We keep losing hospital and cold-store jobs because we only resell other people's standby generators and can't promise spares. I want our own open-frame, water-cooled diesel generator set, engine and alternator included. The typical customer has about 270 kW of essential load at 0.8 power factor, 400/230 V, 50 Hz. We'd build 60 sets a year. Factory cost should be around €70,000 a set with the tooling paid off over the first two years, so watch anything that needs big numbers to pay.

It lives in a plant room, up to 40 °C, with the odd drip from overhead pipes, so the electrics need IP21. Fresh air comes in through louvres round the room, but the outlet is in one end wall, and the hot cooling air has to leave there. The set has to go in complete: through a doorway 1.2 m wide and 2.3 m high, no longer than 3.3 m, and no more than 3 t dry because that's what the usual hoist takes. It gets lifted in one piece.

Fuel comes from the site's own tank. The electrician arrives with one 240 mm² single-core cable per phase plus neutral. It must start with no outside power, by hand, by someone who can read the output and switch the load on at the set. People walk round it while it runs, so moving parts need guarding to ISO 13857. The joint between engine and alternator must be the standard SAE one, housing 1 (511.2 mm bore) and flywheel 14 (466.7 mm recess), so a customer can swap either half later.

**Design reasoning**

**From 270 kW to a shaft torque**

The next common rating above 270 kW is 300 kW, which is 375 kVA at 0.8 power factor. At 400 V that is 375,000 / (1.732 × 400) = 541 A.

For 50 Hz the choice is two poles at 3000 rpm or four at 1500. With a 150 mm stroke, 3000 rpm means a mean piston speed of 15 m/s; 1500 rpm halves it to 7.5 m/s. Four poles it is. Adding about 20 kW of alternator losses and 10 kW for the belt-driven units gives 330 kW at the crankshaft, or 330,000 / 157 = 2100 N·m.

**How much engine**

Six cylinders of 135 × 150 mm give 12.9 litres. The mean pressure needed is 4π × 2100 / 0.0129 = 20.5 bar, so the engine is turbocharged and its charge air is cooled. An unboosted engine at about 8 bar would need some 33 litres. A V engine would be shorter, but it doubles the manifolds to save length we don't need.

At 130 bar peak each piston pushes with 186 kN. Seven main bearings share this, half a piston's load to each side: 93,000 / (105 × 30) = 30 MPa. Compression alone makes about 2.5 × 17^1.35 = 115 bar, so a cycle calculation must confirm the peak. Only the upper shells are grooved for oil, so the loaded lower halves keep their full 30 mm width. Timing gears of 36, 54 and 72 teeth turn the camshaft and injection pump at half speed.

**Two coolers behind one doorway**

The radiator core is 900 mm wide and 1220 high; the charge cooler core is 760 by 1216. Side by side they need 1660 mm of width, and one above the other 2436 mm of height. Neither passes the door. They stand one behind the other at the engine's free end.

A fan that pulls would blow the radiator's heat back over the engine and into the room. An 860 mm fan that pushes sends it out through the end wall. The air meets the charge cooler first, while it is still coolest.

**One shaft line, one alternator bearing**

A two-bearing alternator needs a separate coupling and has to be aligned on the skid. We use one rear bearing. The front of the rotor hangs on three spring-steel discs, 1.5 mm thick, bolted into the SAE 14 recess by eight M12 bolts. The adaptor's 511.1 mm spigot centres the frame in the SAE 1 housing, and the air gap is 2.5 mm.

Excitation is brushless: a small exciter and six rotating diodes feed the main field, so a set that stands idle for months has no brushes or slip rings to care for. Eight bars in the welded frame carry the 490 mm stator core, and two 16 mm dowels hold it against turning. At rated torque each takes 2100 / 0.245 / 2 = 4.3 kN, or 21 MPa. A short circuit can bring ten times as much, about 210 MPa, and the dowels and their holes must still be checked for that.

**A skid that is also the lifting frame**

Two H-beams, 148 × 100 mm in S235, run the full 3000 mm. Engine and alternator stand on rubber pads above cross members. Four lugs sit inside the end members, level with the rails' top, so they add no length. The eyes on the engine and alternator lift only those units.

Take the brief's full 3 t as one load at mid-span. Each rail then bends with 10.8 kN·m over 2.95 m, which is 95 MPa at the middle anchor hole, against a yield of 235. If two lugs carry everything, each sees 14.7 kN / (26 × 19 mm) = 30 MPa across its hole.

**Getting 540 A to the electrician**

The breaker sits in a box on the alternator. Its tinned copper bars are 9.5 mm thick and 30 mm wide at the breaker, so 540 A is 1.9 A/mm² there. The tightest place is the short sideways step in the outer bars, about 22 mm wide, with 2.6 A/mm². A side box gives the stiff site cables 253 mm from the terminal bolts to the glands. The gland plate is aluminium: steel closed round a single phase would heat up. Meters, selector and stop button are in a separate case on rubber buffers.

**Making sixty a year**

The cost aim decides the castings. The block, heads, flywheel housing and manifolds are cast round foam patterns. Each pattern is used once, but there are no permanent patterns or core boxes to pay off over 120 sets. The shapes need machining stock on their joint faces and filleted corners.

Smaller castings that repeat, such as engine feet and rocker covers, go in ordinary sand moulds and carry draft. Rods and pistons run to 360 a year each, and their loads call for forging and gravity die casting, so these do get dies. The skid's frame is sawn from standard beams and channels. Radiator tanks, side panels, guards and most walls of the boxes are laser-cut and bent sheet, welded or bolted, with no tooling of their own. Shafts and gears are turned, hobbed and ground. Most gaskets are cut from rubber sheet.

**What we buy**

Injection pump, injectors, turbocharger, starter, charger, pumps, filters, both cooler cores, fan, bearings, valves, breaker, meters and batteries are bought. Most are made in numbers we can't approach, and spares for them are easy to get.

**Putting it together**

1. Weld and paint the skid; set the cooling pack on it.
2. Build the engine and lower it onto its pads.
3. Build the alternator with its rotor inside, lower it and slide it up to the housing.
4. Bolt the adaptor, then the discs, through the gaps between the adaptor's ribs. The outlet screen closes these gaps afterwards.
5. Fit switchgear, meters, fan guards, pipes, silencer and air cleaner, then belt guards and batteries.

**Check against the brief**

The model still lacks three changes that this list calls for before release: the roof over the outlet screen, the fuller belt guards and the radiator's duct.

- 270 kW at 0.8, 400/230 V, 50 Hz: met on paper, with about 30 kW of shaft power in hand; to be load-tested. At the full 300 kW almost nothing is left over. So highly boosted an engine won't take 270 kW at one stroke; the load steps have to be worked out.
- Doorway and length: met. The set is 1084 mm wide over the radiator stools, 2076 high at the silencer outlet and 3000 long.
- 3 t dry: the specification says 2.4 t, but adding up the pieces gives an estimate of about 2.7 t. Both are under the limit, but the spreader beam hangs on the same hoist and has only about 0.3 t left; to be weighed.
- Lifted in one piece: not yet shown. The end members lose their top flange at the lugs; their strength and welds must be calculated before release. The lift also needs a spreader beam of about 3.6 m, longer than the set, so that the slings lean clear of the cooling pack.
- 40 °C: to be tested. The cores are bought for 170 kW and 50 kW.
- Hot air out of the end wall: the pushing fan aims both coolers' air at it, but a duct from the radiator to the opening must be added before release, or heat comes back. The silencer needs a pipe outdoors too. The alternator's 20 kW goes into the room first, and the fan draws it out from there.
- IP21: to be tested. The alternator's air openings are 8 to 10 mm wide, but the outlet screen has holes close to its top, where drips can land. Before release a roof must be added to keep them off, and the alternator's cooling tested with it on.
- SAE 1 and 14: met, 511.2 and 466.7 mm.
- Site cables: open. The four M36 glands take 20 to 27 mm, and many sheathed 240 mm² cables are thicker. The buyer must be asked for the cable's diameter and its rating at 40 °C; over 27 mm needs larger glands. The electrician also brings the lugs and their M12 bolts.
- Site fuel tank: met, with supply and return ports on the injection pump.
- Starting with no outside power: two 12 V batteries in series and a 7.5 kW starter; cranking to be tested.
- Operation by hand at the set: met by key, meters and breaker.
- Guarding to ISO 13857: missed. The fan's side slots are either screened or over 100 mm from the blades and its rear slots are 8 mm wide, but the crank pulley is open below the near belt guard and can be reached under the far one too, and above the gear case an arm fits between the near guard and the engine and reaches the fan belts. Before release the guards must enclose the pulley from both sides and below, and close toward the engine, to the same standard. Until then no set may run where people can get near it.
- €70,000: not costed; quotes, labour and tooling over 120 sets must be added up first. Foam patterns, untooled sheet work and bought units serve it.

design.py (build123d, millimetres) builds the pieces and their assembly, and ends with product, the parts list, where each made piece names the folder of its shop programs. Part 1 of 9:

FILE: design.py
"""Open-frame water-cooled diesel generator set: 300 kW, 400 V, 50 Hz, 1500 rpm."""

from functools import cache
from math import acos, asin, atan2, cos, degrees, hypot, pi, radians, sin, sqrt, tan

from build123d import *


# ---------------------------------------------------------------- main sizes
# x runs from the radiator end; the injection pump is on the -y side.
CRANK_HEIGHT = 495
ENGINE_X = 1305  # middle main bearing
SAE_FACE = 690  # from there to the flywheel housing's face
COOLER_X = 232  # joint between the radiator's and the charge cooler's frames
FAN_Z = 455  # fan axis above the crank

SKID = Pos()
ENGINE = Pos(ENGINE_X, 0, CRANK_HEIGHT)
ALTERNATOR = ENGINE * Pos(SAE_FACE, 0, 0)
COOLER = Pos(COOLER_X, 0, CRANK_HEIGHT + FAN_Z)

# stock sheet and plate
T08, T12, T15, T19, T30, T48, T64, T79, T95, T127, T159, T190, T318 = 0.76, 1.21, 1.52, 1.9, 3.04, 4.76, 6.35, 7.94, 9.53, 12.7, 15.88, 19.05, 31.75
GASKET_SHEET, GASKET = 2, 1.5  # a rubber gasket as it is cut, and the gap that its bolts squeeze it to
CLIP_REACH, CABLE_D, DRAFT, CAST_FILLET = 14, 7, 1.2, 2.5
SEAT_STOCK, SPOT_FACE = 2, 18  # a cast flange is so much thicker than at its bolts' cut seats; the spot face for M8
CLEAR = {4: 4.5, 5: 5.5, 6: 6.6, 8: 9, 10: 11, 12: 13.5, 16: 17.5, 24: 26}  # clearance holes
CLINCH_HOLE, TAPPING_HOLE = 8.7, 3.8  # in sheet, for a clinch nut M6 and for a tapping screw 4.8
PITCH = {4: 0.7, 5: 0.8, 6: 1, 8: 1.25, 10: 1.5, 12: 1.75, 16: 2, 20: 2.5, 24: 3}
HEXAGON = {5: (8, 3.5, 4.7), 6: (10, 4, 5.2), 8: (13, 5.3, 6.8), 10: (16, 6.4, 8.4), 12: (18, 7.5, 10.8),
           16: (24, 10, 14.8), 20: (30, 12.5, 18), 24: (36, 15, 21.5)}  # across flats, head, nut

# ---------------------------------------------------------------- sketches and features
X, Y, Z = Vector(1, 0, 0), Vector(0, 1, 0), Vector(0, 0, 1)
ADD, CUT, KEEP = Mode.ADD, Mode.SUBTRACT, Mode.INTERSECT
BOTH = (-1, 1)
SIDES = [Rot(0, 0, 0), Rot(0, 0, 180)]  # a piece on the near side, and its twin on the far side
HALVES = [Rot(0, 0, 0), Rot(180, 0, 0)]


def polar(radius, angle):
    return radius * cos(radians(angle)), radius * sin(radians(angle))


def circle_of(diameter, count, start=0.0):
    return [polar(diameter / 2, start + k * 360 / count) for k in range(count)]


def row(pitch, count, middle=0.0):
    return [middle + (k - (count - 1) / 2) * pitch for k in range(count)]


def outline(points):
    """A closed polygon; a third number rounds that corner."""
    with BuildSketch() as sketch:
        with BuildLine():
            Polyline([p[:2] for p in points], close=True)
        make_face()
        for u, v, radius in (p for p in points if len(p) > 2 and p[2]):
            fillet(sketch.vertices().sort_by_distance((u, v, 0))[0], radius)
    return sketch.sketch


def symmetric(points):
    """An outline from its right half."""
    return outline([*points, *((-p[0], *p[1:]) for p in reversed(points))])


def rect(u0, u1, v0, v1, radius=0.0):
    return outline([(u0, v0, radius), (u1, v0, radius), (u1, v1, radius), (u0, v1, radius)])


def discs(diameter, centres=((0, 0),)):
    with BuildSketch() as sketch:
        with Locations(*centres):
            Circle(diameter / 2)
    return sketch.sketch


def slot(a, b, width):
    with BuildSketch() as sketch:
        SlotCenterPoint(((a[0] + b[0]) / 2, (a[1] + b[1]) / 2), b, width)
    return sketch.sketch


def repeated(sketch, centres):
    return Sketch([Pos(*c) * face for c in centres for face in sketch.faces()])


def around(sketch, count, start=0.0):
    return Sketch([Rot(0, 0, start + k * 360 / count) * face for k in range(count) for face in sketch.faces()])


def folded(points, thickness, radius=None):
    """The section of a bent sheet: the points follow one face, and the metal lies to their left."""
    radius = radius or thickness * (1 if thickness < 3 else 1.25)
    face = [Vector(*p) for p in points]
    left = [Z.cross(b - a).normalized() for a, b in zip(face, face[1:])]
    near, far = [], []
    for p, a, b in zip(face, [left[0], *left], [*left, left[-1]]):
        q, turn = p + (a + b) * (thickness / (1 + a.dot(b))), a.cross(b).Z
        radii = (0, 0) if abs(turn) < 1e-9 else (radius + thickness, radius)[::1 if turn > 0 else -1]
        near.append((p.X, p.Y, radii[0]))
        far.append((q.X, q.Y, radii[1]))
    return outline(near + far[::-1])


def teeth(module, count, backlash=0.25):
    """Involute teeth of 20 degrees, the first on the sketch's x axis."""
    pitch = module * count / 2
    base, root, tip = pitch * cos(radians(20)), pitch - 1.25 * module, pitch + module
    involute = lambda r: degrees(tan(acos(min(base / r, 1))) - acos(min(base / r, 1)))
    half = lambda r: 90 / count - degrees(backlash / 4 / pitch) + involute(pitch) - involute(r)
    foot, edges = max(base, root), []
    for k in range(count):
        at = lambda r, side, n=k: polar(r, n * 360 / count + side * half(r))
        for side in BOTH:
            edges.append(Edge.make_three_point_arc(at(foot, side), at(pitch, side), at(tip, side)))
            if foot > root:
                edges.append(Edge.make_line(at(root, side), at(foot, side)))
        edges += [Edge.make_line(at(tip, -1), at(tip, 1)), Edge.make_line(at(root, 1), at(root, -1, k + 1))]
    with BuildSketch() as sketch:
        add(Face(Wire(edges)))
    return sketch.sketch


def blended(sketch, radius, corners):
    """Rounds the sketch's corners that lie nearest to these points."""
    with BuildSketch() as rounded:
        add(sketch)
        fillet([rounded.vertices().sort_by_distance((*corner, 0))[0] for corner in corners], radius)
    return rounded.sketch


def inside_corners(builder):
    """The edges at which two faces meet in a sharp hollow."""
    sides = {}
    for face in builder.faces():
        for edge in face.edges():
            sides.setdefault(edge, []).append(face.normal_at(edge @ 0.5))
    return ShapeList(edge for edge, normals in sides.items() if normals[0].cross(normals[-1]).dot(edge % 0.5) < -0.14)


def prism(axis, start, end, sketch, mode=ADD, draft=0):
    """Extrudes a sketch along an axis. The sketch is in y, z for "x"; in x, z for "y"; in x, y for "z"."""
    plane, way = {"x": (Plane.YZ.offset(start), X), "y": (Plane.XZ.offset(-start), Y), "z": (Plane.XY.offset(start), Z)}[axis]
    way = way * (1 if end > start else -1)
    if not draft:
        return extrude([plane * face for face in sketch.faces()], abs(end - start), dir=way, mode=mode)
    block = extrude(sketch.faces(), abs(end - start), taper=draft, mode=Mode.PRIVATE)
    return add(plane * (block if way.dot(plane.z_dir) > 0 else block.mirror(Plane.XY)), mode=mode)


def slab(x0, x1, y0, y1, z0, z1, mode=ADD):
    with Locations(((x0 + x1) / 2, (y0 + y1) / 2, (z0 + z1) / 2)):
        Box(abs(x1 - x0), abs(y1 - y0), abs(z1 - z0), mode=mode)


def turned(profile, way=X, origin=(0, 0, 0), mode=ADD):
    """Revolves a sketch, or a list of (length along the axis, radius), about an axis."""
    sketch = outline(profile) if isinstance(profile, list) else profile
    plane = Plane(origin, x_dir=way, z_dir=Plane(origin, z_dir=way).x_dir)
    return revolve([plane * face for face in sketch.faces()], Axis(origin, way), mode=mode)


def seats(points, normal):
    """Places for screws and fittings: on a face, with z pointing out of it."""
    across = Y if abs(Vector(normal).normalized().X) > 0.9 else X
    return [Location(Plane(p, x_dir=across, z_dir=normal)) for p in points]


def within(frames, places):
    return [frame * place for frame in frames for place in places]


def up(places, *heights):
    return within(places, [Pos(0, 0, h) for h in heights])


def behind(places, grip):
    """Where the nuts of through bolts sit."""
    return [place * Pos(0, 0, -grip) * Rot(180, 0, 0) for place in places]


def rounds(places, diameter, start, end, mode=ADD):
    """A cylinder at each place, between two heights on its axis."""
    with Locations([place * Pos(0, 0, (start + end) / 2) for place in places]):
        Cylinder(diameter / 2, abs(end - start), mode=mode)


def holes(places, diameter, depth, start=0.0):
    rounds(places, diameter, -start, -depth, CUT)


def drilled(*groups):
    """Several groups of holes at once: (places, diameter, depth)."""
    add([place * Pos(0, 0, -depth) * Solid.make_cylinder(diameter / 2, depth) for places, diameter, depth in groups for place in places], mode=CUT)


def drillings(ways):
    """Straight passages, each (diameter, mouth, end)."""
    add([Solid.make_cylinder(d / 2, (Vector(b) - Vector(a)).length, Plane(a, z_dir=Vector(b) - Vector(a))) for d, a, b in ways], mode=CUT)


def spot_faces(ways, diameter, depth):
    """A flat at the mouth of each slanted passage, on which its drill starts square."""
    return [(diameter, a, Vector(a) + (Vector(b) - Vector(a)).normalized() * depth) for _, a, b in ways]


def seat_lands(inner):
    """The strips across both ends of a flange that are milled flat for its bolts; they begin so far from its middle."""
    return Sketch([rect(s * inner, s * (inner + 30), -60, 60).face() for s in BOTH])


def beads(mouths, diameter):
    """The ridge that keeps a clamped hose on its neck, 4 behind each mouth."""
    r = diameter / 2
    for mouth in mouths:
        turned([(-8, r - 1), (-4, r + 1.9, 3), (0, r - 1)], Plane(mouth).z_dir, mouth.position)


def hexagons(places, flats, start, end):
    nut = Solid.extrude(outline(circle_of(flats / cos(pi / 6), 6)).face(), Z * (end - start))
    add([place * Pos(0, 0, start) * nut for place in places])


def pipe(points, diameter, radius, bore=0.0, mode=ADD):
    """A round section swept through the points, with bends of one radius."""
    with BuildLine() as path:
        FilletPolyline(*points, radius=radius)
    section = discs(diameter) - discs(bore) if bore else discs(diameter)
    sweep(Plane(points[0], z_dir=Vector(points[1]) - Vector(points[0])) * section.face(), path.wire(), mode=mode)


def flat_gasket(axis, start, sketch, *bolt_holes):
    """A rubber gasket at its free thickness, about the middle of the gap that begins at start."""
    with BuildPart() as gasket:
        prism(axis, *row(GASKET_SHEET, 2, start + GASKET / 2), sketch)
        for places, diameter in bolt_holes:
            holes(places, diameter, 20)
    return gasket.part


def tapped(places, size, start, end, pitch=None, male=False):
    """The threads of a piece, along the screws that go into it."""
    return [{"male": male, "d": size, "pitch": pitch or PITCH[size], "from": (p * Pos(0, 0, -start)).position, "to": (p * Pos(0, 0, -end)).position} for p in places]


def threaded(size, start, end, pitch=None, male=True):
    return [{"male": male, "d": size, "pitch": pitch or PITCH[size], "from": [0, 0, start], "to": [0, 0, end]}]


# ---------------------------------------------------------------- standard parts
@cache
def make_bolt(size, length):
    flats, head, _ = HEXAGON[size]
    with BuildPart() as bolt:
        hexagons([Pos()], flats, 0, head)
        turned([(0, 0), (0, flats), (head - 0.29 * flats, flats), (head, 0.48 * flats), (head, 0)], Z, mode=KEEP)
        prism("z", -length, 0, discs(size))
    return bolt.part


@cache
def make_nut(size, height=None):
    with BuildPart() as nut:
        hexagons([Pos()], HEXAGON[size][0], 0, height or HEXAGON[size][2])
        prism("z", 0, 30, discs(size), CUT)
    return nut.part


COLLARS = {"flange": {12: (26, 2), 20: (43, 3)}, "conical": {10: (23, 2.5), 12: (29, 3)},  # DIN 6921 and 6923, and DIN 6908 pressed flat: diameter and thickness
           "plain": {16: (30, 3)}, "sleeve": {10: (20, 30)}}


@cache
def make_collar_bolt(size, length, kind):
    """A bolt with a flange, or with a captive washer or sleeve, which takes up some of its length."""
    across, thick = COLLARS[kind][size]
    with BuildPart() as bolt:
        prism("z", 0, thick, discs(across))
        add(Pos(0, 0, thick) * make_bolt(size, length + thick * (kind == "flange")))
    return bolt.part


@cache
def make_collar_nut(size, kind):
    """A nut with a flange or a captive washer."""
    across, thick = COLLARS[kind][size]
    with BuildPart() as nut:
        prism("z", 0, thick, discs(across) - discs(size))
        add(Pos(0, 0, thick) * make_nut(size))
    return nut.part


@cache
def make_cap_screw(size, length):
    with BuildPart() as screw:
        turned([(-length, 0), (-length, size / 2), (0, size / 2), (0, 0.75 * size), (size, 0.75 * size), (size, 0)], Z)
        prism("z", size / 2, size, outline(circle_of(0.96 * size, 6)), CUT)
    return screw.part


@cache
def make_pan_screw(size, length):
    across, head = {4: (8, 3.1), 4.8: (9.1, 3.9), 5: (9.5, 3.7), 6: (12, 4.6)}[size]
    with BuildPart() as screw:
        turned([(-length, 0), (-length, size / 2), (0, size / 2), (0, across / 2), (head, across / 2, 0.55 * head), (head, 0)], Z)
        slab(-size / 2, size / 2, -0.5, 0.5, head / 2, head, CUT)
        slab(-0.5, 0.5, -size / 2, size / 2, head / 2, head, CUT)
    return screw.part


def make_dome_nut():
    with BuildPart() as nut:
        hexagons([Pos()], 16, 0, 8)
        turned([(8, 0), (8, 7.6), (20, 7.6, 7.3), (20, 0)], Z)
        prism("z", 0, 12, discs(10), CUT)
    return nut.part


@cache
def make_clinch_nut():
    with BuildPart() as nut:
        turned([(-0.9, 3), (-0.9, 4.35), (0, 4.35), (0, 5.5), (4, 5.5), (4, 3)], Z)
    return nut.part


@cache
def make_stud(size, length):
    with BuildPart() as stud:
        prism("z", -length, 0, discs(size))
    return stud.part


@cache
def make_dowel(size, length):
    with BuildPart() as dowel:
        prism("z", 0, length, discs(size))
    return dowel.part


@cache
def make_ring(outside, bore, length):
    """Tubes, bushes, washers, seals, bearing rings and the room of a coil spring, standing on z = 0."""
    with BuildPart() as ring:
        prism("z", 0, length, discs(outside) - discs(bore))
    return ring.part


@cache
def make_bush(outside, bore, length, *oil_holes):
    """A bush that is 0.08 tight in its seat, with an oil groove, and holes at these angles."""
    with BuildPart() as bush:
        add(make_ring(outside + 0.08, bore, length))
        prism("z", length / 2 - 2, length / 2 + 2, discs(bore + 2), CUT)
        for angle in oil_holes:
            drillings([(5, (0, 0, length / 2), (*polar(outside, angle), length / 2))])
    return bush.part


def make_core_plug():
    """A cup, 0.08 tight in a bore of 36; its rim is at z = 0."""
    with BuildPart() as plug:
        turned([(-11, 0), (-11, 18.04, 2.5), (0, 18.04), (0, 16.5), (-9.5, 16.5, 1), (-9.5, 0)], Z)
    return plug.part


@cache
def make_union(tube, stud=22, flats=(27, 30)):
    """A cutting-ring coupling ISO 8434-1 with a stud of pitch 1.5; the tube ends 14 above the seat."""
    with BuildPart() as union:
        prism("z", -12, 16, discs(stud))
        hexagons([Pos()], flats[0], 0, 9)
        hexagons([Pos()], flats[1], 14, 30)
        turned([(-12, 0), (-12, tube / 2 - 1.5), (14, tube / 2 - 1.5), (14, tube / 2), (30, tube / 2), (30, 0)], Z, mode=CUT)
    return union.part


def make_nipple():
    """A hose nipple 16 with a stud of M22 x 1.5."""
    with BuildPart() as nipple:
        prism("z", -12, 0, discs(22))
        hexagons([Pos()], 27, 0, 8)
        turned([(8, 0), (8, 8), (30, 8), (30, 8.6), (36, 7.6), (36, 0)], Z)
        prism("z", -12, 36, discs(13), CUT)
    return nipple.part


def make_tie_mount(hole=6.5, sheet=0.0):
    """Pushes into a drilled hole, or snaps through a sheet; a cable tie passes under its bridge, and the loom runs along x."""
    r = hole / 2
    peg = [(-sheet, r + 0.3), (-sheet, r - 0.2), (0, r - 0.2)] if sheet else [(-5, r + 0.07), (0, r + 0.07)]
    with BuildPart() as mount:
        turned([(-7, 0), (-7, 2), *peg, (0, 7), (1.5, 7), (1.5, 0)], Z)
        if sheet:
            slab(-1, 1, -5, 5, -7, 0, CUT)
        prism("y", -2.5, 2.5, rect(-5, 5, 1, 4.5, 1) - rect(-2.6, 2.6, 0, 3.2))
    return mount.part


@cache
def make_split_ring(outside, bore, length, gap):
    with BuildPart() as ring:
        add(make_ring(outside, bore, length))
        slab(0, outside, -gap / 2, gap / 2, 0, length, CUT)
    return ring.part


@cache
def make_key(width, height, length):
    """Parallel key DIN 6885 A along x, about its middle."""
    with BuildPart() as key:
        prism("z", -height / 2, height / 2, slot(((width - length) / 2, 0), ((length - width) / 2, 0), width))
    return key.part


HOSE_FREE = 0.98  # a hose's bore before it is pushed on, in diameters of its neck


@cache
def make_hose(bore, length, hump=0.0):
    """A straight coupler with a wall of 4, along z about its middle."""
    r, half = bore / 2, length / 2
    crest = [(-27, r + 4, 4), (-13.5, r + 4 + hump, 10), (0, r + 4, 4), (13.5, r + 4 + hump, 10), (27, r + 4, 4)] if hump else []
    with BuildPart() as hose:
        turned([(-half, r * HOSE_FREE), (-half, r + 4), *crest, (half, r + 4), (half, r * HOSE_FREE)], Z)
    return hose.part


@cache
def make_hose_clamp(bore, width):
    """A bolted band clamp about z, its bolt on the +y side."""
    r = bore / 2
    with BuildPart() as clamp:
        prism("z", -width / 2, width / 2, discs(bore + 2.4) + discs(12, [(-10, r + 4), (10, r + 4)]) - discs(bore))
        prism("x", -20, 24, discs(6, [(r + 5, 0)]))
        hexagons(seats([(-17, r + 5, 0)], -X), 10, 0, 6)
    return clamp.part


@cache
def make_cable_clip(bore):
    """A P-clip with its screw at the origin; the cable runs along x."""
    centre = [(-CLIP_REACH, bore / 2 + 2)]
    with BuildPart() as clip:
        prism("x", -6, 6, rect(-CLIP_REACH, 7, 0, 2) + discs(bore + 4, centre) - discs(bore, centre))
        holes([Pos(0, 0, 2)], CLEAR[6], 2)
    return clip.part


@cache
def make_eye_bolt():
    with BuildPart() as bolt:
        turned([(-27, 0), (-27, 8), (0, 8), (0, 17.5), (5.4, 17.5), (12, 4), (12, 0)], Z)
        with Locations(Location((0, 0, 30.5), (90, 0, 0))):
            Torus(24.5, 7)
    return bolt.part


@cache
def make_plug(size, length, body=0.0):
    """A screw plug; with a body, a sensor or a drain cock."""
    with BuildPart() as plug:
        prism("z", -length, 0, discs(size))
        hexagons([Pos()], size + 6, 0, 9)
        if body:
            turned([(9, 0), (9, 9), (body, 9, 2), (body, 3), (body + 8, 3), (body + 8, 0)], Z)
    return plug.part


# ---------------------------------------------------------------- skid
SKID_LENGTH, RAIL_Y = 3000, 460
RAIL_H, RAIL_W, RAIL_WEB, RAIL_FLANGE = 148, 100, 6, 9
FOOT_FACES = [(-558, 228), (605, 282)]  # x and half width of the engine's front and rear foot pads
FOOT_REACH, FOOT_SOLE, FOOT_BASE = 102, -127, 18
PAD, RADIATOR_PAD = 20, 16
ALTERNATOR_FEET_X, ALTERNATOR_FEET_Y, ALTERNATOR_PAD = (290, 695), 208, 16
PEDESTAL_W, PEDESTAL_D = 136, 102
PEDESTAL_H = CRANK_HEIGHT + FOOT_SOLE - PAD - T79 - RAIL_H
STOOL_LEG, STOOL_BOLT_X, STOOL_BOLT_Y = 70, 112, -502
STOOL_H = STOOL_LEG + T48
TRAY = Pos(1295, 410, RAIL_H)
BATTERY_L, BATTERY_W, BATTERY_H, BATTERY_PAD, BATTERY_PLAY = 353, 175, 190, 4, 0.5

RAILS = [Pos(SKID_LENGTH / 2, 0, 0) * side * Pos(0, -RAIL_Y, 0) for side in SIDES]
CROSS_MEMBERS = [Pos(ENGINE_X + x, 0, RAIL_H) for x in (FOOT_FACES[0][0], FOOT_FACES[1][0], *(SAE_FACE + x for x in ALTERNATOR_FEET_X))]
END_MEMBERS = [Pos(SKID_LENGTH / 2, 0, RAIL_H) * side * Pos(SKID_LENGTH / 2 - 55, 0, 0) for side in SIDES]
FEET = [Pos(x, 0, 0) * side * Pos(0, -half, 0) for x, half in FOOT_FACES for side in SIDES]
FOOT_BOLTS = seats([(x, -16, z) for x in (-30, 30) for z in (-10, -76)], -Y)
HOLD_DOWN = [(x, -74) for x in (-29, 29)]
HOLD_DOWN_BOLTS = seats([(x, y, FOOT_SOLE + FOOT_BASE) for x, y in HOLD_DOWN], Z)
PEDESTALS = within(FEET, [Pos(0, 0, RAIL_H - CRANK_HEIGHT)])
CLEATS = within(PEDESTALS, [Pos(s * (PEDESTAL_W / 2 - T64 - T79 / 2), 19 - PEDESTAL_D, 0) for s in BOTH])
STOOLS = [Pos(COOLER_X, 0, RAIL_H) * side * Pos(0, STOOL_BOLT_Y, 0) for side in SIDES]
STOOL_SEATS = seats([(s * STOOL_BOLT_X, 0, STOOL_H) for s in BOTH], Z)
BATTERIES = [Pos(x, 0, T30) for x in row(BATTERY_L, 2)]
BATTERY_POSTS = [Pos(s * 148, 58, BATTERY_H - 5) for s in BOTH]  # tops of - and +
POST_SIZES, CLAMP_OFFSET, CLAMP_RISE = (17.9, 19.5), 22, 16
STRAP_BOLTS = seats([(s * 385, -40, 2 * T30) for s in BOTH], Z)
EARTH_STUDS = seats([(2800, RAIL_Y + RAIL_WEB / 2, RAIL_H / 2)], Y)
ANCHOR_HOLES = [(x, 28) for x in row(1350, 3)]  # in the rails' inner flanges
SLING_Y, SLING_ROOM = 365, 40  # the set hangs from a spreader beam by four shackles of 3.25 t, in lugs in the end members
SLING_LUGS = within(END_MEMBERS, [Pos(0, s * SLING_Y, 0) for s in BOTH])


def make_skid_rail():
    w, t, f = RAIL_W / 2, RAIL_WEB / 2, RAIL_FLANGE
    with BuildPart() as rail:
        prism("x", -SKID_LENGTH / 2, SKID_LENGTH / 2, symmetric([(w, 0), (w, f), (t, f), (t, RAIL_H - f), (w, RAIL_H - f), (w, RAIL_H)]))
        prism("z", 0, f, discs(18, ANCHOR_HOLES), CUT)
    return rail.part


def cope():
    """Notches a member's ends, so that it runs in under the rails' top flanges."""
    for s in BOTH:
        slab(-100, 100, s * (RAIL_Y - RAIL_W / 2), s * RAIL_Y, -RAIL_FLANGE, 0, CUT)


def make_cross_member():
    half = RAIL_Y - RAIL_WEB / 2
    with BuildPart() as member:
        prism("y", -half, half, symmetric([(80, 0), (80, -63), (73, -63), (73, -7)]))
        cope()
        prism("z", -7, 0, discs(CLEAR[16], [(0, s * ALTERNATOR_FEET_Y) for s in BOTH]), CUT)
    return member.part


def make_end_member():
    half = RAIL_Y - RAIL_WEB / 2
    with BuildPart() as member:
        prism("y", -half, half, rect(0, 53, -120, 0) - rect(6, 53, -114, -6))
        cope()
        for s in BOTH:  # room for the shackles
            prism("z", -RAIL_FLANGE, 0, rect(6, 80, *sorted((s * (SLING_Y - SLING_ROOM), s * RAIL_Y)), 10), CUT)
    return member.part


def make_skid_lifting_lug():
    with BuildPart() as lug:
        prism("y", -T190 / 2, T190 / 2, outline([(6, -114), (53, -114), (53, 0, 20), (6, 0)]) - discs(21, [(29, -30)]))
    return lug.part


def make_pedestal():
    w, front = PEDESTAL_W / 2, -6 - PEDESTAL_D
    with BuildPart() as pedestal:
        prism("z", 0, PEDESTAL_H, folded([(w, front), (w, -6), (-w, -6), (-w, front)], T64))
    return pedestal.part


def make_pedestal_cap():
    with BuildPart() as cap:
        prism("z", 0, T79, rect(2 - PEDESTAL_W / 2, PEDESTAL_W / 2 - 2, -6 - PEDESTAL_D, -8, 4) - discs(CLEAR[16], HOLD_DOWN))
    return cap.part


def make_pedestal_cleat():
    with BuildPart() as cleat:
        prism("x", -T79 / 2, T79 / 2, rect(-25, 25, 0, 70))
    return cleat.part


def make_stool_leg():
    with BuildPart() as leg:
        prism("y", -40, 80, rect(-25, 25, 0, STOOL_LEG, 6) - rect(-21, 21, 4, STOOL_LEG - 4, 2))
    return leg.part


def make_radiator_stool():
    with BuildPart() as stool:
        prism("z", STOOL_LEG, STOOL_H, rect(-STOOL_BOLT_X - 25, STOOL_BOLT_X + 25, -40, 80, 3))
    return stool.part


def make_engine_pad():
    with BuildPart() as pad:
        prism("z", -PAD, 0, rect(-58, 58, -FOOT_REACH - 4, -8, 10) - discs(CLEAR[16], HOLD_DOWN))
    return pad.part


def make_alternator_pad():
    with BuildPart() as pad:
        prism("z", 0, ALTERNATOR_PAD, rect(-54, 54, -48, 48, 10) - discs(CLEAR[16]))
    return pad.part


def make_radiator_pad():
    with BuildPart() as pad:
        prism("z", 0, RADIATOR_PAD, rect(-32, 32, -32, 32, 12) - discs(CLEAR[16]))
    return pad.part


def engine_foot_casting():
    """With stock on its back."""
    top = FOOT_SOLE + FOOT_BASE + SEAT_STOCK
    with BuildPart() as foot:
        for x, half, side in ((0, 7, [(-22, 12), (-97, top - 1)]), *((s * 49.5, 4.5, [(-14, -20), (-28, -70, 40), (-80, top - 1)]) for s in BOTH)):
            with BuildPart():  # ribs
                prism("z", top - 1, 12, rect(x - half, x + half, -FOOT_REACH, 0), draft=DRAFT)
                prism("x", -60, 60, outline([(-8, side[0][1]), *side, (-8, top - 1)]), KEEP)
        with BuildPart():
            prism("z", FOOT_SOLE, 16, rect(-56, 56, -20, 6, 4), draft=DRAFT)
            prism("y", -20, 6, outline([(-56, FOOT_SOLE), (56, FOOT_SOLE), (56, 16, 22), (-56, 16, 22)]), KEEP)
        prism("z", FOOT_SOLE, top, outline([(56, 6, 4), (-56, 6, 4), (-56, -FOOT_REACH, 18), (56, -FOOT_REACH, 18)]), draft=DRAFT)
        fillet(inside_corners(foot).filter_by_position(Axis.X, -48, 48), CAST_FILLET)
    return foot.part


def make_engine_foot():
    with BuildPart() as foot:
        add(engine_foot_casting())
        slab(-60, 60, 0, 10, FOOT_SOLE, 20, CUT)
        rounds(FOOT_BOLTS, 26, 0, 8, CUT)
        rounds(HOLD_DOWN_BOLTS, 31, 0, 8, CUT)
        drilled((FOOT_BOLTS, CLEAR[12], 16), (HOLD_DOWN_BOLTS, CLEAR[16], FOOT_BASE))
    return foot.part


def make_battery_tray():
    w = BATTERY_W / 2 + T30 + BATTERY_PLAY
    with BuildPart() as tray:
        prism("x", -405, 405, folded([(-w, 30), (-w, 0), (w, 0), (w, 30)], T30))
        holes(STRAP_BOLTS, CLEAR[8], 10)
    return tray.part


def make_post_clamp(pole):
    """About the top of its post; the lead is crimped into the barrel beside it."""
    r, barrel = POST_SIZES[pole] / 2, (-BOTH[pole] * CLAMP_OFFSET, 0)
    with BuildPart() as clamp:
        prism("z", -15, -1, discs(30) + rect(-8, 8, 0, 28, 2))
        prism("z", -15, CLAMP_RISE, discs(17, [barrel]))
        turned([(-17, 0), (-17, r), (0, r - 17 / 18), (0, 0)], Z, mode=CUT)
        slab(-1.5, 1.5, 0, 30, -17, 0, CUT)
        add(seats([(8, 20, -8)], X)[0] * make_bolt(6, 24))
        add(seats([(-8, 20, -8)], -X)[0] * make_nut(6))
    return clamp.part


def make_battery_strap():
    x, top = BATTERY_L + BATTERY_PLAY, T30 + BATTERY_H + BATTERY_PAD - 0.5  # it squeezes the pad
    with BuildPart() as strap:
        prism("y", -60, -20, folded([(-402, T30), (-x, T30), (-x, top), (x, top), (x, T30), (402, T30)], T30))
        holes(STRAP_BOLTS, CLEAR[8], 10)
    return strap.part


def make_battery_pad():
    with BuildPart() as pad:
        prism("z", 0, BATTERY_PAD, rect(10 - BATTERY_L, BATTERY_L - 10, -60, -20, 3))
    return pad.part


def make_battery():
    with BuildPart() as battery:
        prism("z", 0, BATTERY_H, rect(-BATTERY_L / 2, BATTERY_L / 2, -BATTERY_W / 2, BATTERY_W / 2, 8))
        chamfer(battery.edges().filter_by(Plane.XY), 3)
        for s, post, top in zip(BOTH, POST_SIZES, BATTERY_POSTS):  # EN 50342 posts, taper 1 in 9
            slab(s * 115, s * 180, 25, 90, BATTERY_H - 22, BATTERY_H, CUT)
            turned([(0, 0), (0, post / 2), (17, post / 2 - 17 / 18), (17, 0)], Z, top.position - Z * 17)
    return battery.part


# ---------------------------------------------------------------- cooling pack, about the fan's axis
CORE_H, WEB_Y, FRAME_Y = 610, 458, 490  # half height; inside of the side panels; edge of their flanges
RADIATOR_DEPTH, COOLER_DEPTH, GUARD_X = 187, 200, 306
TANK_X, TANK_W, TOP_TANK_H, BOTTOM_TANK_H = -96, 174, 140, 78
HEADER = 3
BACKING = 8  # tapped strips behind the header plates take the bolts along the tanks
TANK_Z = CORE_H + HEADER + GASKET + T48  # outer face of a tank's flange
COOLER_SOLE = RAIL_H + STOOL_H + RADIATOR_PAD - CRANK_HEIGHT - FAN_Z
FAN_D, FAN_X = 860, 214
FAN_RING_D, FAN_RING_L = FAN_D + 24, 68
FAN_SCREEN_ARC = 42  # degrees to each side; beyond it the guard's side slots are over 100 from the blades, as ISO 13857 asks
FAN_PILOT, FAN_NECK, FAN_DISC_D, FAN_DISC_T = 64, 110, 236, 6  # the pulley's spigot and neck, and the fan's steel disc
CHARGE_D, WATER_D = 76, 45
COLD_Y, NECK_Z = -215, 685  # the cooled air's pipe, and the height of the upper necks
HOT_Y, HOT_NECK_Z, SUCTION_Y, SUCTION_Z = 410, -672, 315, -658
BELT_GUARD_Y, BELT_GUARD_Z, BELT_GUARD_H, BELT_GUARD_W, GUARD_LIP = -305, -128, 512, 109, 40
GUARD_TOP, GUARD_BACK = BELT_GUARD_Z + BELT_GUARD_H / 2, GUARD_X + BELT_GUARD_W
FAR_GUARD_Y, FAR_GUARD_FOOT, GUARD_FLOOR = 432, -470, (330, 195)  # its floor runs in under the belts: length and direction

FRAME_HOLES = [(-477, z) for z in row(352, 4)]
FRAME_BOTH = [(s * y, z) for s in (1, -1) for y, z in FRAME_HOLES]
GRILLE_BOLTS = seats([(-RADIATOR_DEPTH - T15, y, z) for y, z in FRAME_BOTH], -X)
FRAME_BOLTS = seats([(T19, y, z) for y, z in FRAME_BOTH], X)
GUARD_BOLTS = seats([(COOLER_DEPTH + T19 + T15, y, z) for y, z in FRAME_BOTH], X)
TANK_END_HOLES = [(x, s * 477) for s in BOTH for x in row(38, 5, 2)]
TANK_SIDE_HOLES, TANK_SIDE_CLEAR = [(s * 96, y) for s in BOTH for y in row(140, 6)], 7  # ISO 273 coarse for M6
TANKS = [Pos(TANK_X, 0, 0) * Rot(a, 0, 0) * Pos(0, 0, TANK_Z) for a in (0, 180)]  # top, bottom
TANK_END_BOLTS = within(TANKS, seats([(x, y, 0) for x, y in TANK_END_HOLES], Z))
TANK_SIDE_BOLTS = within(TANKS, seats([(x, y, 0) for x, y in TANK_SIDE_HOLES], Z))
TANK_NECKS = seats([(TANK_X + 32, 0, NECK_Z), (TANK_X + 32, SUCTION_Y, SUCTION_Z)], X)
TANK_NECK_L = 160
TANK_DRAIN = seats([(TANK_X + TANK_W / 2, 200, -678)], X)
TANK_EAVE, TANK_RIDGE = Vector(80, 30), Vector(36, 100)
LUG_BOLTS = seats([(x, s * 477, CORE_H + T48) for s in BOTH for x in row(106, 2, COOLER_DEPTH / 2)], Z)
FOOT_STUDS = seats([(x, -WEB_Y - T19, -688) for x in (-150, -44, 44, 150)], -Y)
CORE_BOLTS = [p for s in (1, -1) for p in seats([(65, y, s * CORE_H) for y in (-120, 120)], Z * s)]
BELT_GUARD = Pos(GUARD_X, BELT_GUARD_Y, BELT_GUARD_Z)
BELT_GUARD_BOLTS = seats([(T19, 18, z) for z in (-200, 200)], X)
FAR_GUARD_BOLTS = seats([(GUARD_X + T19, FAR_GUARD_Y - 18, z) for z in (-406, 58)], X)
ALL_GUARD_BOLTS = within([BELT_GUARD], BELT_GUARD_BOLTS) + FAR_GUARD_BOLTS
TOP_GUARD_SCREWS = seats([(GUARD_X + x, y, GUARD_TOP + T19) for x, y in ((28, BELT_GUARD_Y + 22), (55, FAR_GUARD_Y - 22))], Z)
TANK_BACK, TANK_BOSS = 110, 134  # the charge cooler's tanks, and their bosses, which are bolted to a cleat in each side panel
CLEAT_BOLTS = within(HALVES, seats([(TANK_BOSS + T48, -416, z) for z in row(200, 2)], X))


def side_panel(x0, x1, z0, ends):
    """A side panel's web, its two upright flanges, and a flange at each of the given ends."""
    inside, top = -WEB_Y, CORE_H - 2 * T19 - 1
    prism("z", z0, top, folded([(x1, -FRAME_Y), (x1, inside), (x0, inside), (x0, -FRAME_Y)], T19))
    for s in ends:
        prism("x", x0 + 5, x1 - 5, folded([(inside, 0), (inside, s * CORE_H), (-FRAME_Y, s * CORE_H)][::s], T19))
    prism("x", x0, x1, discs(CLEAR[8], FRAME_HOLES), CUT)


def make_radiator_side():
    middle = -RADIATOR_DEPTH / 2
    with BuildPart() as panel:
        side_panel(-RADIATOR_DEPTH, 0, 2 * T19 + 1 - CORE_H, BOTH)
        holes(TANK_END_BOLTS, CLEAR[8], 15)
        prism("y", -FRAME_Y, 0, repeated(slot((0, -3), (0, 3), 11), [(middle + s * 77, z) for s in BOTH for z in (-450, 450)]), CUT)
        prism("y", -FRAME_Y, 0, discs(7, SIDE_HOLES), CUT)
    return panel.part


def make_cooler_side():
    half = COOLER_DEPTH / 2
    with BuildPart() as panel:
        side_panel(-half, half, COOLER_SOLE + 11, [1])
        holes(within([Pos(-half, 0, 0)], LUG_BOLTS), CLEAR[8], 15)
    return panel.part


def make_radiator_foot():
    face = -WEB_Y - T19
    with BuildPart() as foot:
        prism("x", -186, 186, folded([(-534, COOLER_SOLE), (face, COOLER_SOLE), (face, COOLER_SOLE + 36)], T48))
        ears = repeated(rect(-32, 32, -534, -460, 12), [(s * STOOL_BOLT_X, 0) for s in BOTH])
        prism("z", COOLER_SOLE, COOLER_SOLE + T48, rect(-190, 190, -540, -FRAME_Y) - ears, CUT)
        slab(-7, 7, -FRAME_Y, face, COOLER_SOLE + 10.8, 0, CUT)  # round the frame's middle flange
        prism("z", COOLER_SOLE, 0, discs(CLEAR[16], [(s * STOOL_BOLT_X, STOOL_BOLT_Y) for s in BOTH]), CUT)
        rounds(FOOT_STUDS, CLEAR[8], 0, T48, CUT)
    return foot.part


def make_radiator_core():
    """Brass tubes with copper fins between two header plates; each row of tubes with its fins is one blade."""
    blades = [(0, y) for y in row(20, 45)]
    with BuildPart() as core:
        prism("z", -CORE_H, CORE_H, repeated(rect(-72, 72, -7, 7), blades))
        for s in BOTH:
            prism("z", s * CORE_H, s * (CORE_H + HEADER), tank_flange())
            prism("z", s * CORE_H, s * (CORE_H - BACKING), repeated(rect(-8, 8, -420, 420), {(x, 0) for x, _ in TANK_SIDE_HOLES}) - discs(6, TANK_SIDE_HOLES))
        prism("z", -TANK_Z, TANK_Z, repeated(rect(-68, 68, -1.5, 1.5), blades), CUT)
    return core.part


@cache
def tank_flange():
    return rect(-105, 105, -452, 452, 4) + rect(-95, 95, -FRAME_Y, FRAME_Y, 4) - discs(CLEAR[8], TANK_END_HOLES) - discs(TANK_SIDE_CLEAR, TANK_SIDE_HOLES)


def tank_joint():
    return tank_flange() - rect(-78, 78, -450, 450, 6)


def make_tank_flange():
    with BuildPart() as flange:
        prism("z", -T48, 0, tank_joint())
    return flange.part


def make_tank_gasket():
    return flat_gasket("z", -GASKET, tank_joint())


def tank_section(height, corner):
    w = TANK_W / 2
    shoulder = [(w, height - corner), (w - corner, height)] if corner else [(w, height)]
    return [(w, 0), *shoulder, *((-x, z) for x, z in reversed(shoulder)), (-w, 0)]


def make_top_tank():
    half = [(TANK_EAVE.X, 0), (TANK_EAVE.X, TANK_EAVE.Y), (TANK_RIDGE.X, TANK_RIDGE.Y)]
    slope = (TANK_RIDGE - TANK_EAVE).normalized()
    neck = TANK_EAVE + slope * ((NECK_Z - TANK_Z - TANK_EAVE.Y) / slope.Y)
    with BuildPart() as tank:
        prism("y", -WEB_Y, WEB_Y, folded([*half, *((-x, z) for x, z in reversed(half))], T19))
        with BuildSketch(Plane((neck.X - T19 / 2 / slope.Y, 0, neck.Y), x_dir=Y, z_dir=(slope.Y, 0, -slope.X))) as hole:
            Ellipse(WATER_D / 2 + 0.15, (WATER_D / 2 - T19 * slope.X) / slope.Y)
        extrude(hole.sketch, 3, both=True, mode=CUT)
        prism("z", TANK_RIDGE.Y - T19, TANK_RIDGE.Y, discs(57.8), CUT)
    return tank.part


def make_bottom_tank():
    with BuildPart() as tank:
        prism("y", -WEB_Y, WEB_Y, folded(tank_section(BOTTOM_TANK_H, 0), T30))
        rounds([TANKS[1].inverse() * TANK_NECKS[1]], WATER_D, 0, TANK_NECK_L, CUT)
        holes(within([TANKS[1].inverse()], TANK_DRAIN), 14, T30)
    return tank.part


def tank_end(height, corner):
    return outline([(x, z, 2 * T19 * (z > 0)) for x, z in tank_section(height, corner)])


def make_top_tank_end():
    """Has a hole above the tank's ridge, by which the tank hangs for painting."""
    with BuildPart() as end:
        prism("y", -T19 / 2, T19 / 2, tank_end(TOP_TANK_H, 30) - discs(9, [(0, TOP_TANK_H - 9)]))
    return end.part


def make_bottom_tank_end():
    with BuildPart() as end:
        prism("y", -T19 / 2, T19 / 2, tank_end(BOTTOM_TANK_H, 0))
    return end.part


def make_tank_neck():
    return make_ring(WATER_D, WATER_D - 4, TANK_NECK_L)


FILLER = TANKS[0] * Pos(0, 0, TANK_RIDGE.Y)
OVERFLOW_NIPPLE = seats([(0, 44, 11)], Y)
SIDE_HOLES = [(-RADIATOR_DEPTH / 2, z) for z in row(480, 3)]
HOSE_MOUNTS = within(seats([(x, WEB_Y + T19, z) for x, z in SIDE_HOLES], Y), [Rot(0, 0, 90)])


def make_filler_neck():
    with BuildPart() as neck:
        turned([(-4, 20), (-4, 28.5), (0, 28.5), (0, 32), (2, 32), (2, 28.5), (20, 28.5), (20, 28), (32, 28), (32, 25), (-2, 25), (-2, 20)], Z)
        rounds(OVERFLOW_NIPPLE, 8, -18, 0)
        holes(OVERFLOW_NIPPLE, 6, 22)
    return neck.part


def make_pressure_cap():
    with BuildPart() as cap:
        turned([(-2, 0), (-2, 24), (2, 24), (2, 10), (32, 10), (32, 28), (22, 28), (22, 32), (34, 32), (37, 20), (37, 0)], Z)
        prism("z", 32, 33, slot((-36, 0), (36, 0), 22))
    return cap.part


def make_core_guard():
    with BuildPart() as guard:
        prism("x", -T15, 0, rect(-FRAME_Y, FRAME_Y, -590, 590, 5) - discs(CLEAR[8], FRAME_BOTH))
        prism("x", -T15, 0, repeated(rect(-19, 19, -90, 90), [(y, z) for y in row(43, 21) for z in row(188, 6)]), CUT)
    return guard.part


@cache
def make_near_lifting_lug():
    with BuildPart() as lug:
        prism("x", 12, 192, folded([(-FRAME_Y, 0), (1 - WEB_Y, 0), (1 - WEB_Y, 110)], T48))
        prism("y", -FRAME_Y, 0, outline([(12, 0), (192, 0), (192, 114, 27), (12, 26)]) - discs(28, [(165, 73)]), KEEP)
        holes(within([Pos(0, 0, -CORE_H)], LUG_BOLTS), CLEAR[8], 10)
    return lug.part


def make_far_lifting_lug():
    with BuildPart() as lug:
        mirror(make_near_lifting_lug(), Plane.XZ)
    return lug.part


def make_charge_cooler_core():
    """Brazed bar-and-plate core; each passage with its fins is one blade."""
    h = CORE_H - T19
    with BuildPart() as core:
        slab(25, 105, -380, 380, -h, h)
        prism("x", 25, 105, repeated(rect(-370, 370, -8, 8), [(0, z) for z in row(32, 36)]), CUT)
        prism("y", -380, 380, repeated(rect(30, 100, -3, 3), [(0, z) for z in row(32, 35)]), CUT)
        holes(CORE_BOLTS, 8, 22)
    return core.part


def cleat_bolts(side):
    return [bolt for bolt in CLEAT_BOLTS if bolt.position.Y * side > 0]


def cooler_tank(side, neck_y, neck_z, outside, inside):
    """An upright tank on one side of the core, with its neck."""
    neck = seats([(100, neck_y, neck_z)], X)
    prism("x", 20, TANK_BACK, outline(outside))
    rounds(cleat_bolts(side), 28, TANK_BACK - TANK_BOSS - T48, -T48)
    rounds(neck, CHARGE_D, 0, 85)
    beads(up(neck, 84), CHARGE_D)
    prism("x", 28, 102, outline(inside), CUT)
    slab(30, 100, side * 380, side * 390, -570, 570, CUT)
    rounds(neck, CHARGE_D - 16, 0, 85, CUT)


def outlet_tank_casting():
    with BuildPart() as tank:
        cooler_tank(-1, COLD_Y, NECK_Z,
                    [(-380, -600), (-452, -600, 20), (-452, 662, 14), (-390, 701, 40), (-270, 732, 40), (-165, 732, 14), (-165, 622, 14), (-380, 622, 8)],
                    [(-388, -592), (-444, -592, 12), (-444, 657.5, 6), (-387, 693.5, 32), (-269, 724, 32), (-173, 724, 6), (-173, 630, 6), (-388, 630, 16)])
    return tank.part


def inlet_tank_casting():
    with BuildPart() as tank:
        cooler_tank(1, HOT_Y, HOT_NECK_Z,
                    [(380, 600), (452, 600, 20), (452, -716, 30), (366, -716, 30), (366, -632, 10), (380, -618, 8)],
                    [(388, 592), (444, 592, 12), (444, -708, 22), (374, -708, 22), (374, -635.5, 2), (388, -621.5, 16)])
    return tank.part


def make_cooler_outlet_tank():
    with BuildPart() as tank:
        add(outlet_tank_casting())
        holes(cleat_bolts(-1), 10, 29.5)
    return tank.part


def make_cooler_inlet_tank():
    with BuildPart() as tank:
        add(inlet_tank_casting())
        holes(cleat_bolts(1), 10, 29.5)
    return tank.part


def make_cooler_cleat():
    """Leads the charge cooler's weight into the plane of a side panel; it is short, so that the hot tank can grow to both ends."""
    with BuildPart() as cleat:
        prism("z", -125, 125, folded([(TANK_BOSS, 60 - WEB_Y), (TANK_BOSS, -WEB_Y), (TANK_BOSS + 36, -WEB_Y)], T48))
        holes(cleat_bolts(-1), 12, T48)
    return cleat.part


def make_fan_shroud():
    back = COOLER_DEPTH + T19
    with BuildPart() as shroud:
        prism("y", 3 - WEB_Y, WEB_Y - 3, folded([(20, -CORE_H), (back, -CORE_H), (back, CORE_H), (20, CORE_H)], T19))
        slab(COOLER_DEPTH, back, -FRAME_Y, FRAME_Y, -600, 600)
        for s in BOTH:
            slab(0, 113, s * 377, s * WEB_Y, -s * 600, -s * CORE_H, CUT)  # round the charge cooler's tanks
        prism("x", COOLER_DEPTH, back, discs(FAN_RING_D) + discs(CLEAR[8], FRAME_BOTH), CUT)
        holes(CORE_BOLTS, CLEAR[8], 5)
    return shroud.part


def make_fan_ring():
    return make_ring(FAN_RING_D, FAN_RING_D - 2 * T19, FAN_RING_L)


def make_fan_screen():
    """Carries the ring on to the guard's back, between the blades and the side slots; it comes off with its half of the guard."""
    sector = outline([(0, 0), *(polar(FAN_D, 180 + s * FAN_SCREEN_ARC) for s in BOTH)])
    with BuildPart() as screen:
        prism("x", FAN_X + FAN_RING_L / 2 + 2, GUARD_X - T15, (discs(FAN_RING_D) - discs(FAN_RING_D - 2 * T19)) & sector)
    return screen.part


FAN_BOLTS = seats([(-FAN_DISC_T, y, z) for y, z in circle_of(88, 4, 45)], -X)


def make_fan():
    """Eight blades that push the air forward through both cores; the steel disc's back is at x = 0."""
    with BuildPart() as blade:
        loft([Plane((0, 0, r), x_dir=(sin(radians(pitch)), -cos(radians(pitch)), 0)) * rect(-chord / 2, chord / 2, -2.5, 2.5).face()
              for r, chord, pitch in ((110, 84, 40), (FAN_D / 2 - 7, 165, 24))])
    with BuildPart() as fan:
        turned(rect(-38, 26, 105, 125))
        add([Pos(-6, 0, 0) * Rot(45 * k, 0, 0) * blade.part for k in range(8)])
        prism("x", -FAN_DISC_T, 0, discs(FAN_DISC_D), CUT)
    return fan.part


def make_fan_disc():
    """The fan's steel centre, over which its rim is moulded; it sits on the pulley's spigot and takes the bolts' heads."""
    with BuildPart() as disc:
        prism("x", -FAN_DISC_T, 0, discs(FAN_DISC_D) - discs(FAN_PILOT))
        holes(FAN_BOLTS, CLEAR[10], FAN_DISC_T)
    return disc.part


def guard_slots(columns, half, length, pitch):
    """Columns of slots 11 wide, every second one half a pitch on, with short ones to even the ends."""
    spans = [(u, max(v - length / 2, -half), min(v + length / 2, half)) for k, u in enumerate(columns) for v in row(pitch, 2 * round(half / pitch) + 2 + k % 2)]
    one = cache(lambda long: slot((0, 5.5), (0, long - 5.5), 11).face())
    return Sketch([Pos(u, a) * one(b - a) for u, a, b in spans if b - a > 12])


def make_fan_guard():
    """One of two halves."""
    flange, y, h = COOLER_DEPTH + T19 + T15, 450, 606
    columns = row(16.5, 4, 252)
    nuts = [(-abs(bolt.position.Y), s * bolt.position.Z) for bolt in ALL_GUARD_BOLTS for s in BOTH]
    with BuildPart() as guard:
        prism("z", 4 - h, h - 4, folded([(flange, -FRAME_Y), (flange, -y), (GUARD_X, -y), (GUARD_X, -1)], T15))
        prism("y", 4 - y, -1, folded([(flange + 2, -h), (GUARD_X, -h), (GUARD_X, h), (flange + 2, h)], T15))
        prism("y", -y, T15 - y, guard_slots(columns, 574, 60, 68), CUT)
        back = [(u, v) for u in row(12.5, 34, -222) for v in row(116, 10) if abs(v) > 116 or u < -72
                if all(abs(u - a) > 14 or abs(v - b) > 68 for a, b in nuts)]
        prism("x", GUARD_X - T15, GUARD_X, repeated(rect(-4, 4, -54, 54), back), CUT)  # 8 wide, which ISO 13857 allows from 20 off the blades
        prism("x", GUARD_X - T15, GUARD_X, discs(FAN_NECK + 20) + discs(CLINCH_HOLE, nuts), CUT)
        holes(GUARD_BOLTS, CLEAR[8], 5)
    return guard.part

def make_belt_guard():
    h = BELT_GUARD_H / 2
    with BuildPart() as guard:
        prism("z", 5 - h, h - 5, folded([(0, 32), (0, 0), (BELT_GUARD_W, 0)], T19))
        prism("x", 5, BELT_GUARD_W, folded([(GUARD_LIP, h), (0, h), (0, -h), (GUARD_LIP, -h)], T19))
        prism("y", 0, T19, guard_slots(row(16.5, 4, 51), 228, 50, 57), CUT)
        drilled((BELT_GUARD_BOLTS, CLEAR[6], 5), (within([BELT_GUARD.inverse()], TOP_GUARD_SCREWS[:1]), TAPPING_HOLE, 5))
    return guard.part


def make_far_belt_guard():
    """Unslotted, as the water pump's belt runs close behind it; a floor and a back wall close round that pulley."""
    y, foot = FAR_GUARD_Y, Vector(FAR_GUARD_Y, FAR_GUARD_FOOT)
    tip = foot + polar(*GUARD_FLOOR)
    with BuildPart() as guard:
        prism("x", GUARD_X + 5, GUARD_BACK - 5, folded([(tip.X, tip.Y), (y, foot.Y), (y, GUARD_TOP), (y - GUARD_LIP, GUARD_TOP)], T19))
        with BuildSketch(Plane((0, foot.X, foot.Y), x_dir=X, z_dir=(0, *polar(1, GUARD_FLOOR[1] + 90)))):
            add(rect(GUARD_BACK - 30, GUARD_BACK + 20, 85, GUARD_FLOOR[0] + 20, 10))
        extrude(amount=5, both=True, mode=CUT)  # round the suction pipe
        prism("z", foot.Y + 5, GUARD_TOP - 5, folded([(GUARD_BACK, y - 70), (GUARD_BACK, y), (GUARD_X, y), (GUARD_X, y - 32)], T19))
        drilled((FAR_GUARD_BOLTS, CLEAR[6], 5), (TOP_GUARD_SCREWS[1:], TAPPING_HOLE, 5))
    return guard.part


def make_top_belt_guard():  # on the lips of both belt guards
    top, start = GUARD_TOP + T19, COLD_Y + 50
    with BuildPart() as guard:
        prism("z", GUARD_TOP, top, rect(GUARD_X + 3, GUARD_BACK - 5, BELT_GUARD_Y + 4, FAR_GUARD_Y - 4, 3) - rect(GUARD_X + 50, 500, -400, start, 25))  # round the charge pipe
        prism("y", start + 5, FAR_GUARD_Y - 73, folded([(GUARD_BACK, top - 60), (GUARD_BACK, top), (GUARD_BACK - 20, top)], T19))
        holes(TOP_GUARD_SCREWS, CLEAR[6], T19)
    return guard.part


# ---------------------------------------------------------------- engine: block and running gear, about the middle main bearing
BORE, STROKE, CYLINDER_PITCH = 135, 150, 168
ROD_LENGTH, CROWN = 280, 100
DECK, PAN_RAIL = STROKE / 2 + ROD_LENGTH + CROWN, -205
CASE_FRONT, BLOCK_FRONT, BLOCK_REAR = -630, -520, 525
NEAR_WALL, FAR_WALL, SKIRT_Y, DOOR_Y, CASE_Y = -135, 165, 205, -209, FOOT_FACES[0][1]
MAIN_D, CRANKPIN_D, PISTON_PIN_D, NOSE_D = 105, 88, 48, 70
MAIN_SEAT, CAM_SEAT, BIG_END, SMALL_END = 111, 70, 92, 54
BULKHEAD, CAP_HALF, ROD_TANG, TAPPET_DECK = 30, 95, 16, 292
LINER_FLANGE, LINER_RELIEF, JACKET_TOP = 14, 6, 426
LINER_SEATS = ((153, 184), (156, 400), (166, DECK - LINER_FLANGE))  # diameter and floor
FIRE_RING, FIRE_DAM = (154, 163), 1.2  # the gasket's ring stands over the liner's seat, behind a dam of this height on the liner
LINER_LEAD = (155, 209, 205)  # diameter, top and foot of the taper that leads the seals into the lowest seat
LINER_PROUD = 0.05  # above the deck, so that the head clamps the liner and the gasket seals round the bore
CYLINDERS = row(CYLINDER_PITCH, 6)
MAINS = row(CYLINDER_PITCH, 7)
HEADS_X = row(2 * CYLINDER_PITCH, 3)
FIRING = (0, 480, 240, 600, 120, 360)  # crank angle at which each cylinder fires: 1-5-3-6-2-4

# timing gears
MODULE, CRANK_TEETH, IDLER_TEETH, CAM_TEETH = 3, 36, 54, 72
GEAR_X, GEAR_W, BACKLASH = -560, 30, 0.25
IDLER_BORE, GEAR_BORE, WEB_D, WEB_DEPTH = 56, 32, 180, 8
NOSE_KEYWAY, GEAR_KEYWAY, FAN_KEYWAY = (12, NOSE_D / 2 + 3.3), (10, 19.3), (12, 23.3)  # DIN 6885: width, and floor from the axis
CAM_Y, PUMP_Y = 118, -225
IDLER = polar(MODULE * (CRANK_TEETH + IDLER_TEETH) / 2, 113.5)
CAM, PUMP = ((y, IDLER[1] + sqrt((MODULE * (IDLER_TEETH + CAM_TEETH) / 2) ** 2 - (y - IDLER[0]) ** 2)) for y in (CAM_Y, PUMP_Y))
OIL_PUMP = (0, -MODULE * CRANK_TEETH)
DRUM_D, DRUM_BACK = 252, -495
CAM_BEARINGS = MAINS[::2]
SEAL_TIGHT = 0.3  # of a shaft seal's rubber jacket in its bore, DIN 3760

FLYWHEEL_X, SAE_BORE, SAE_CIRCLE = 562, 511.2, 530.2  # SAE housing 1
SAE_RECESS, SAE_DISC_CIRCLE, SAE_OFFSET = 466.7, 438.15, 25.4  # SAE flywheel 14
HOUSING_R = 277
RING_MODULE, RING_TEETH, PINION_TEETH, PINION_THROW = 4, 125, 12, 26
STARTER = polar(RING_MODULE * (RING_TEETH + PINION_TEETH) / 2, 18)


def meshed(centre, count, phase, other, other_count):
    """The angle of the first tooth of a gear at other, so that it meshes with the gear at centre."""
    line = degrees(atan2(other[1] - centre[1], other[0] - centre[0]))
    return (line + 180 - 180 / other_count + (line - phase) * count / other_count) % (360 / other_count)


IDLER_PHASE = meshed((0, 0), CRANK_TEETH, 0, IDLER, IDLER_TEETH)
CAM_PHASE, PUMP_PHASE = (meshed(IDLER, IDLER_TEETH, IDLER_PHASE, centre, CAM_TEETH) for centre in (CAM, PUMP))
OIL_PHASE = meshed((0, 0), CRANK_TEETH, 0, OIL_PUMP, CRANK_TEETH)
PINION_PHASE = meshed((0, 0), RING_TEETH, 0, STARTER, PINION_TEETH)

CRANKPINS = [(x, *polar(STROKE / 2, 90 - fire)) for x, fire in zip(CYLINDERS, FIRING)]
RODS = [Pos(x, y, z) * Rot(degrees(asin(y / ROD_LENGTH)), 0, 0) for x, y, z in CRANKPINS]
PISTONS = [Pos(x, 0, z + sqrt(ROD_LENGTH ** 2 - y ** 2)) for x, y, z in CRANKPINS]
ALONG_X = Rot(0, 90, 0)  # lays a ring along x
RING_GROOVES, LINER_GROOVES = (78, 66), (-263, -255)
RING_H, OIL_RING_H, OIL_GROOVE, RING_PLAY = 3, 4, 52, 0.1  # two compression rings, and below them the oil-control ring
CROWN_GALLERY = (49, 8, 66, 86)  # the oil gallery behind the piston's rings: radius, width, floor and roof
GALLERY_PORT_D, GALLERY_PORTS = 7, circle_of(2 * CROWN_GALLERY[0], 2, -45)  # its inlet, over the cooling jet, and its outlet
ROD_BOLTS = seats([(0, s * 55, -38) for s in BOTH], -Z)
MAIN_BOLTS = seats([(0, s * 76, -80) for s in BOTH], -Z)
MAIN_CAPS = [Pos(x, 0, 0) for x in MAINS]
PLAIN_MAINS, THRUST_SHELL = [cap for cap in MAIN_CAPS if cap.position.X], (39.8, 132)  # the middle one has flanges: width and diameter
STAY_BOLT = seats([(0, -20, -92 - T30)], -Z)  # in the middle cap's puller thread

HEAD_H = 128
HEADS = [Pos(x, 0, DECK + T15) for x in HEADS_X]
HEAD_HOLES = [(s * x, t * y) for x, y in ((20, 80), (134, 90)) for s in BOTH for t in BOTH]
HEAD_BOLTS = seats([(x, y, HEAD_H) for x, y in HEAD_HOLES], Z)
WATER_HOLES = [(s * 98, -98) for s in BOTH]  # jacket to head
VALVE_OFFSET = 35  # leaves a bridge of 13 between the seat rings, with water behind it
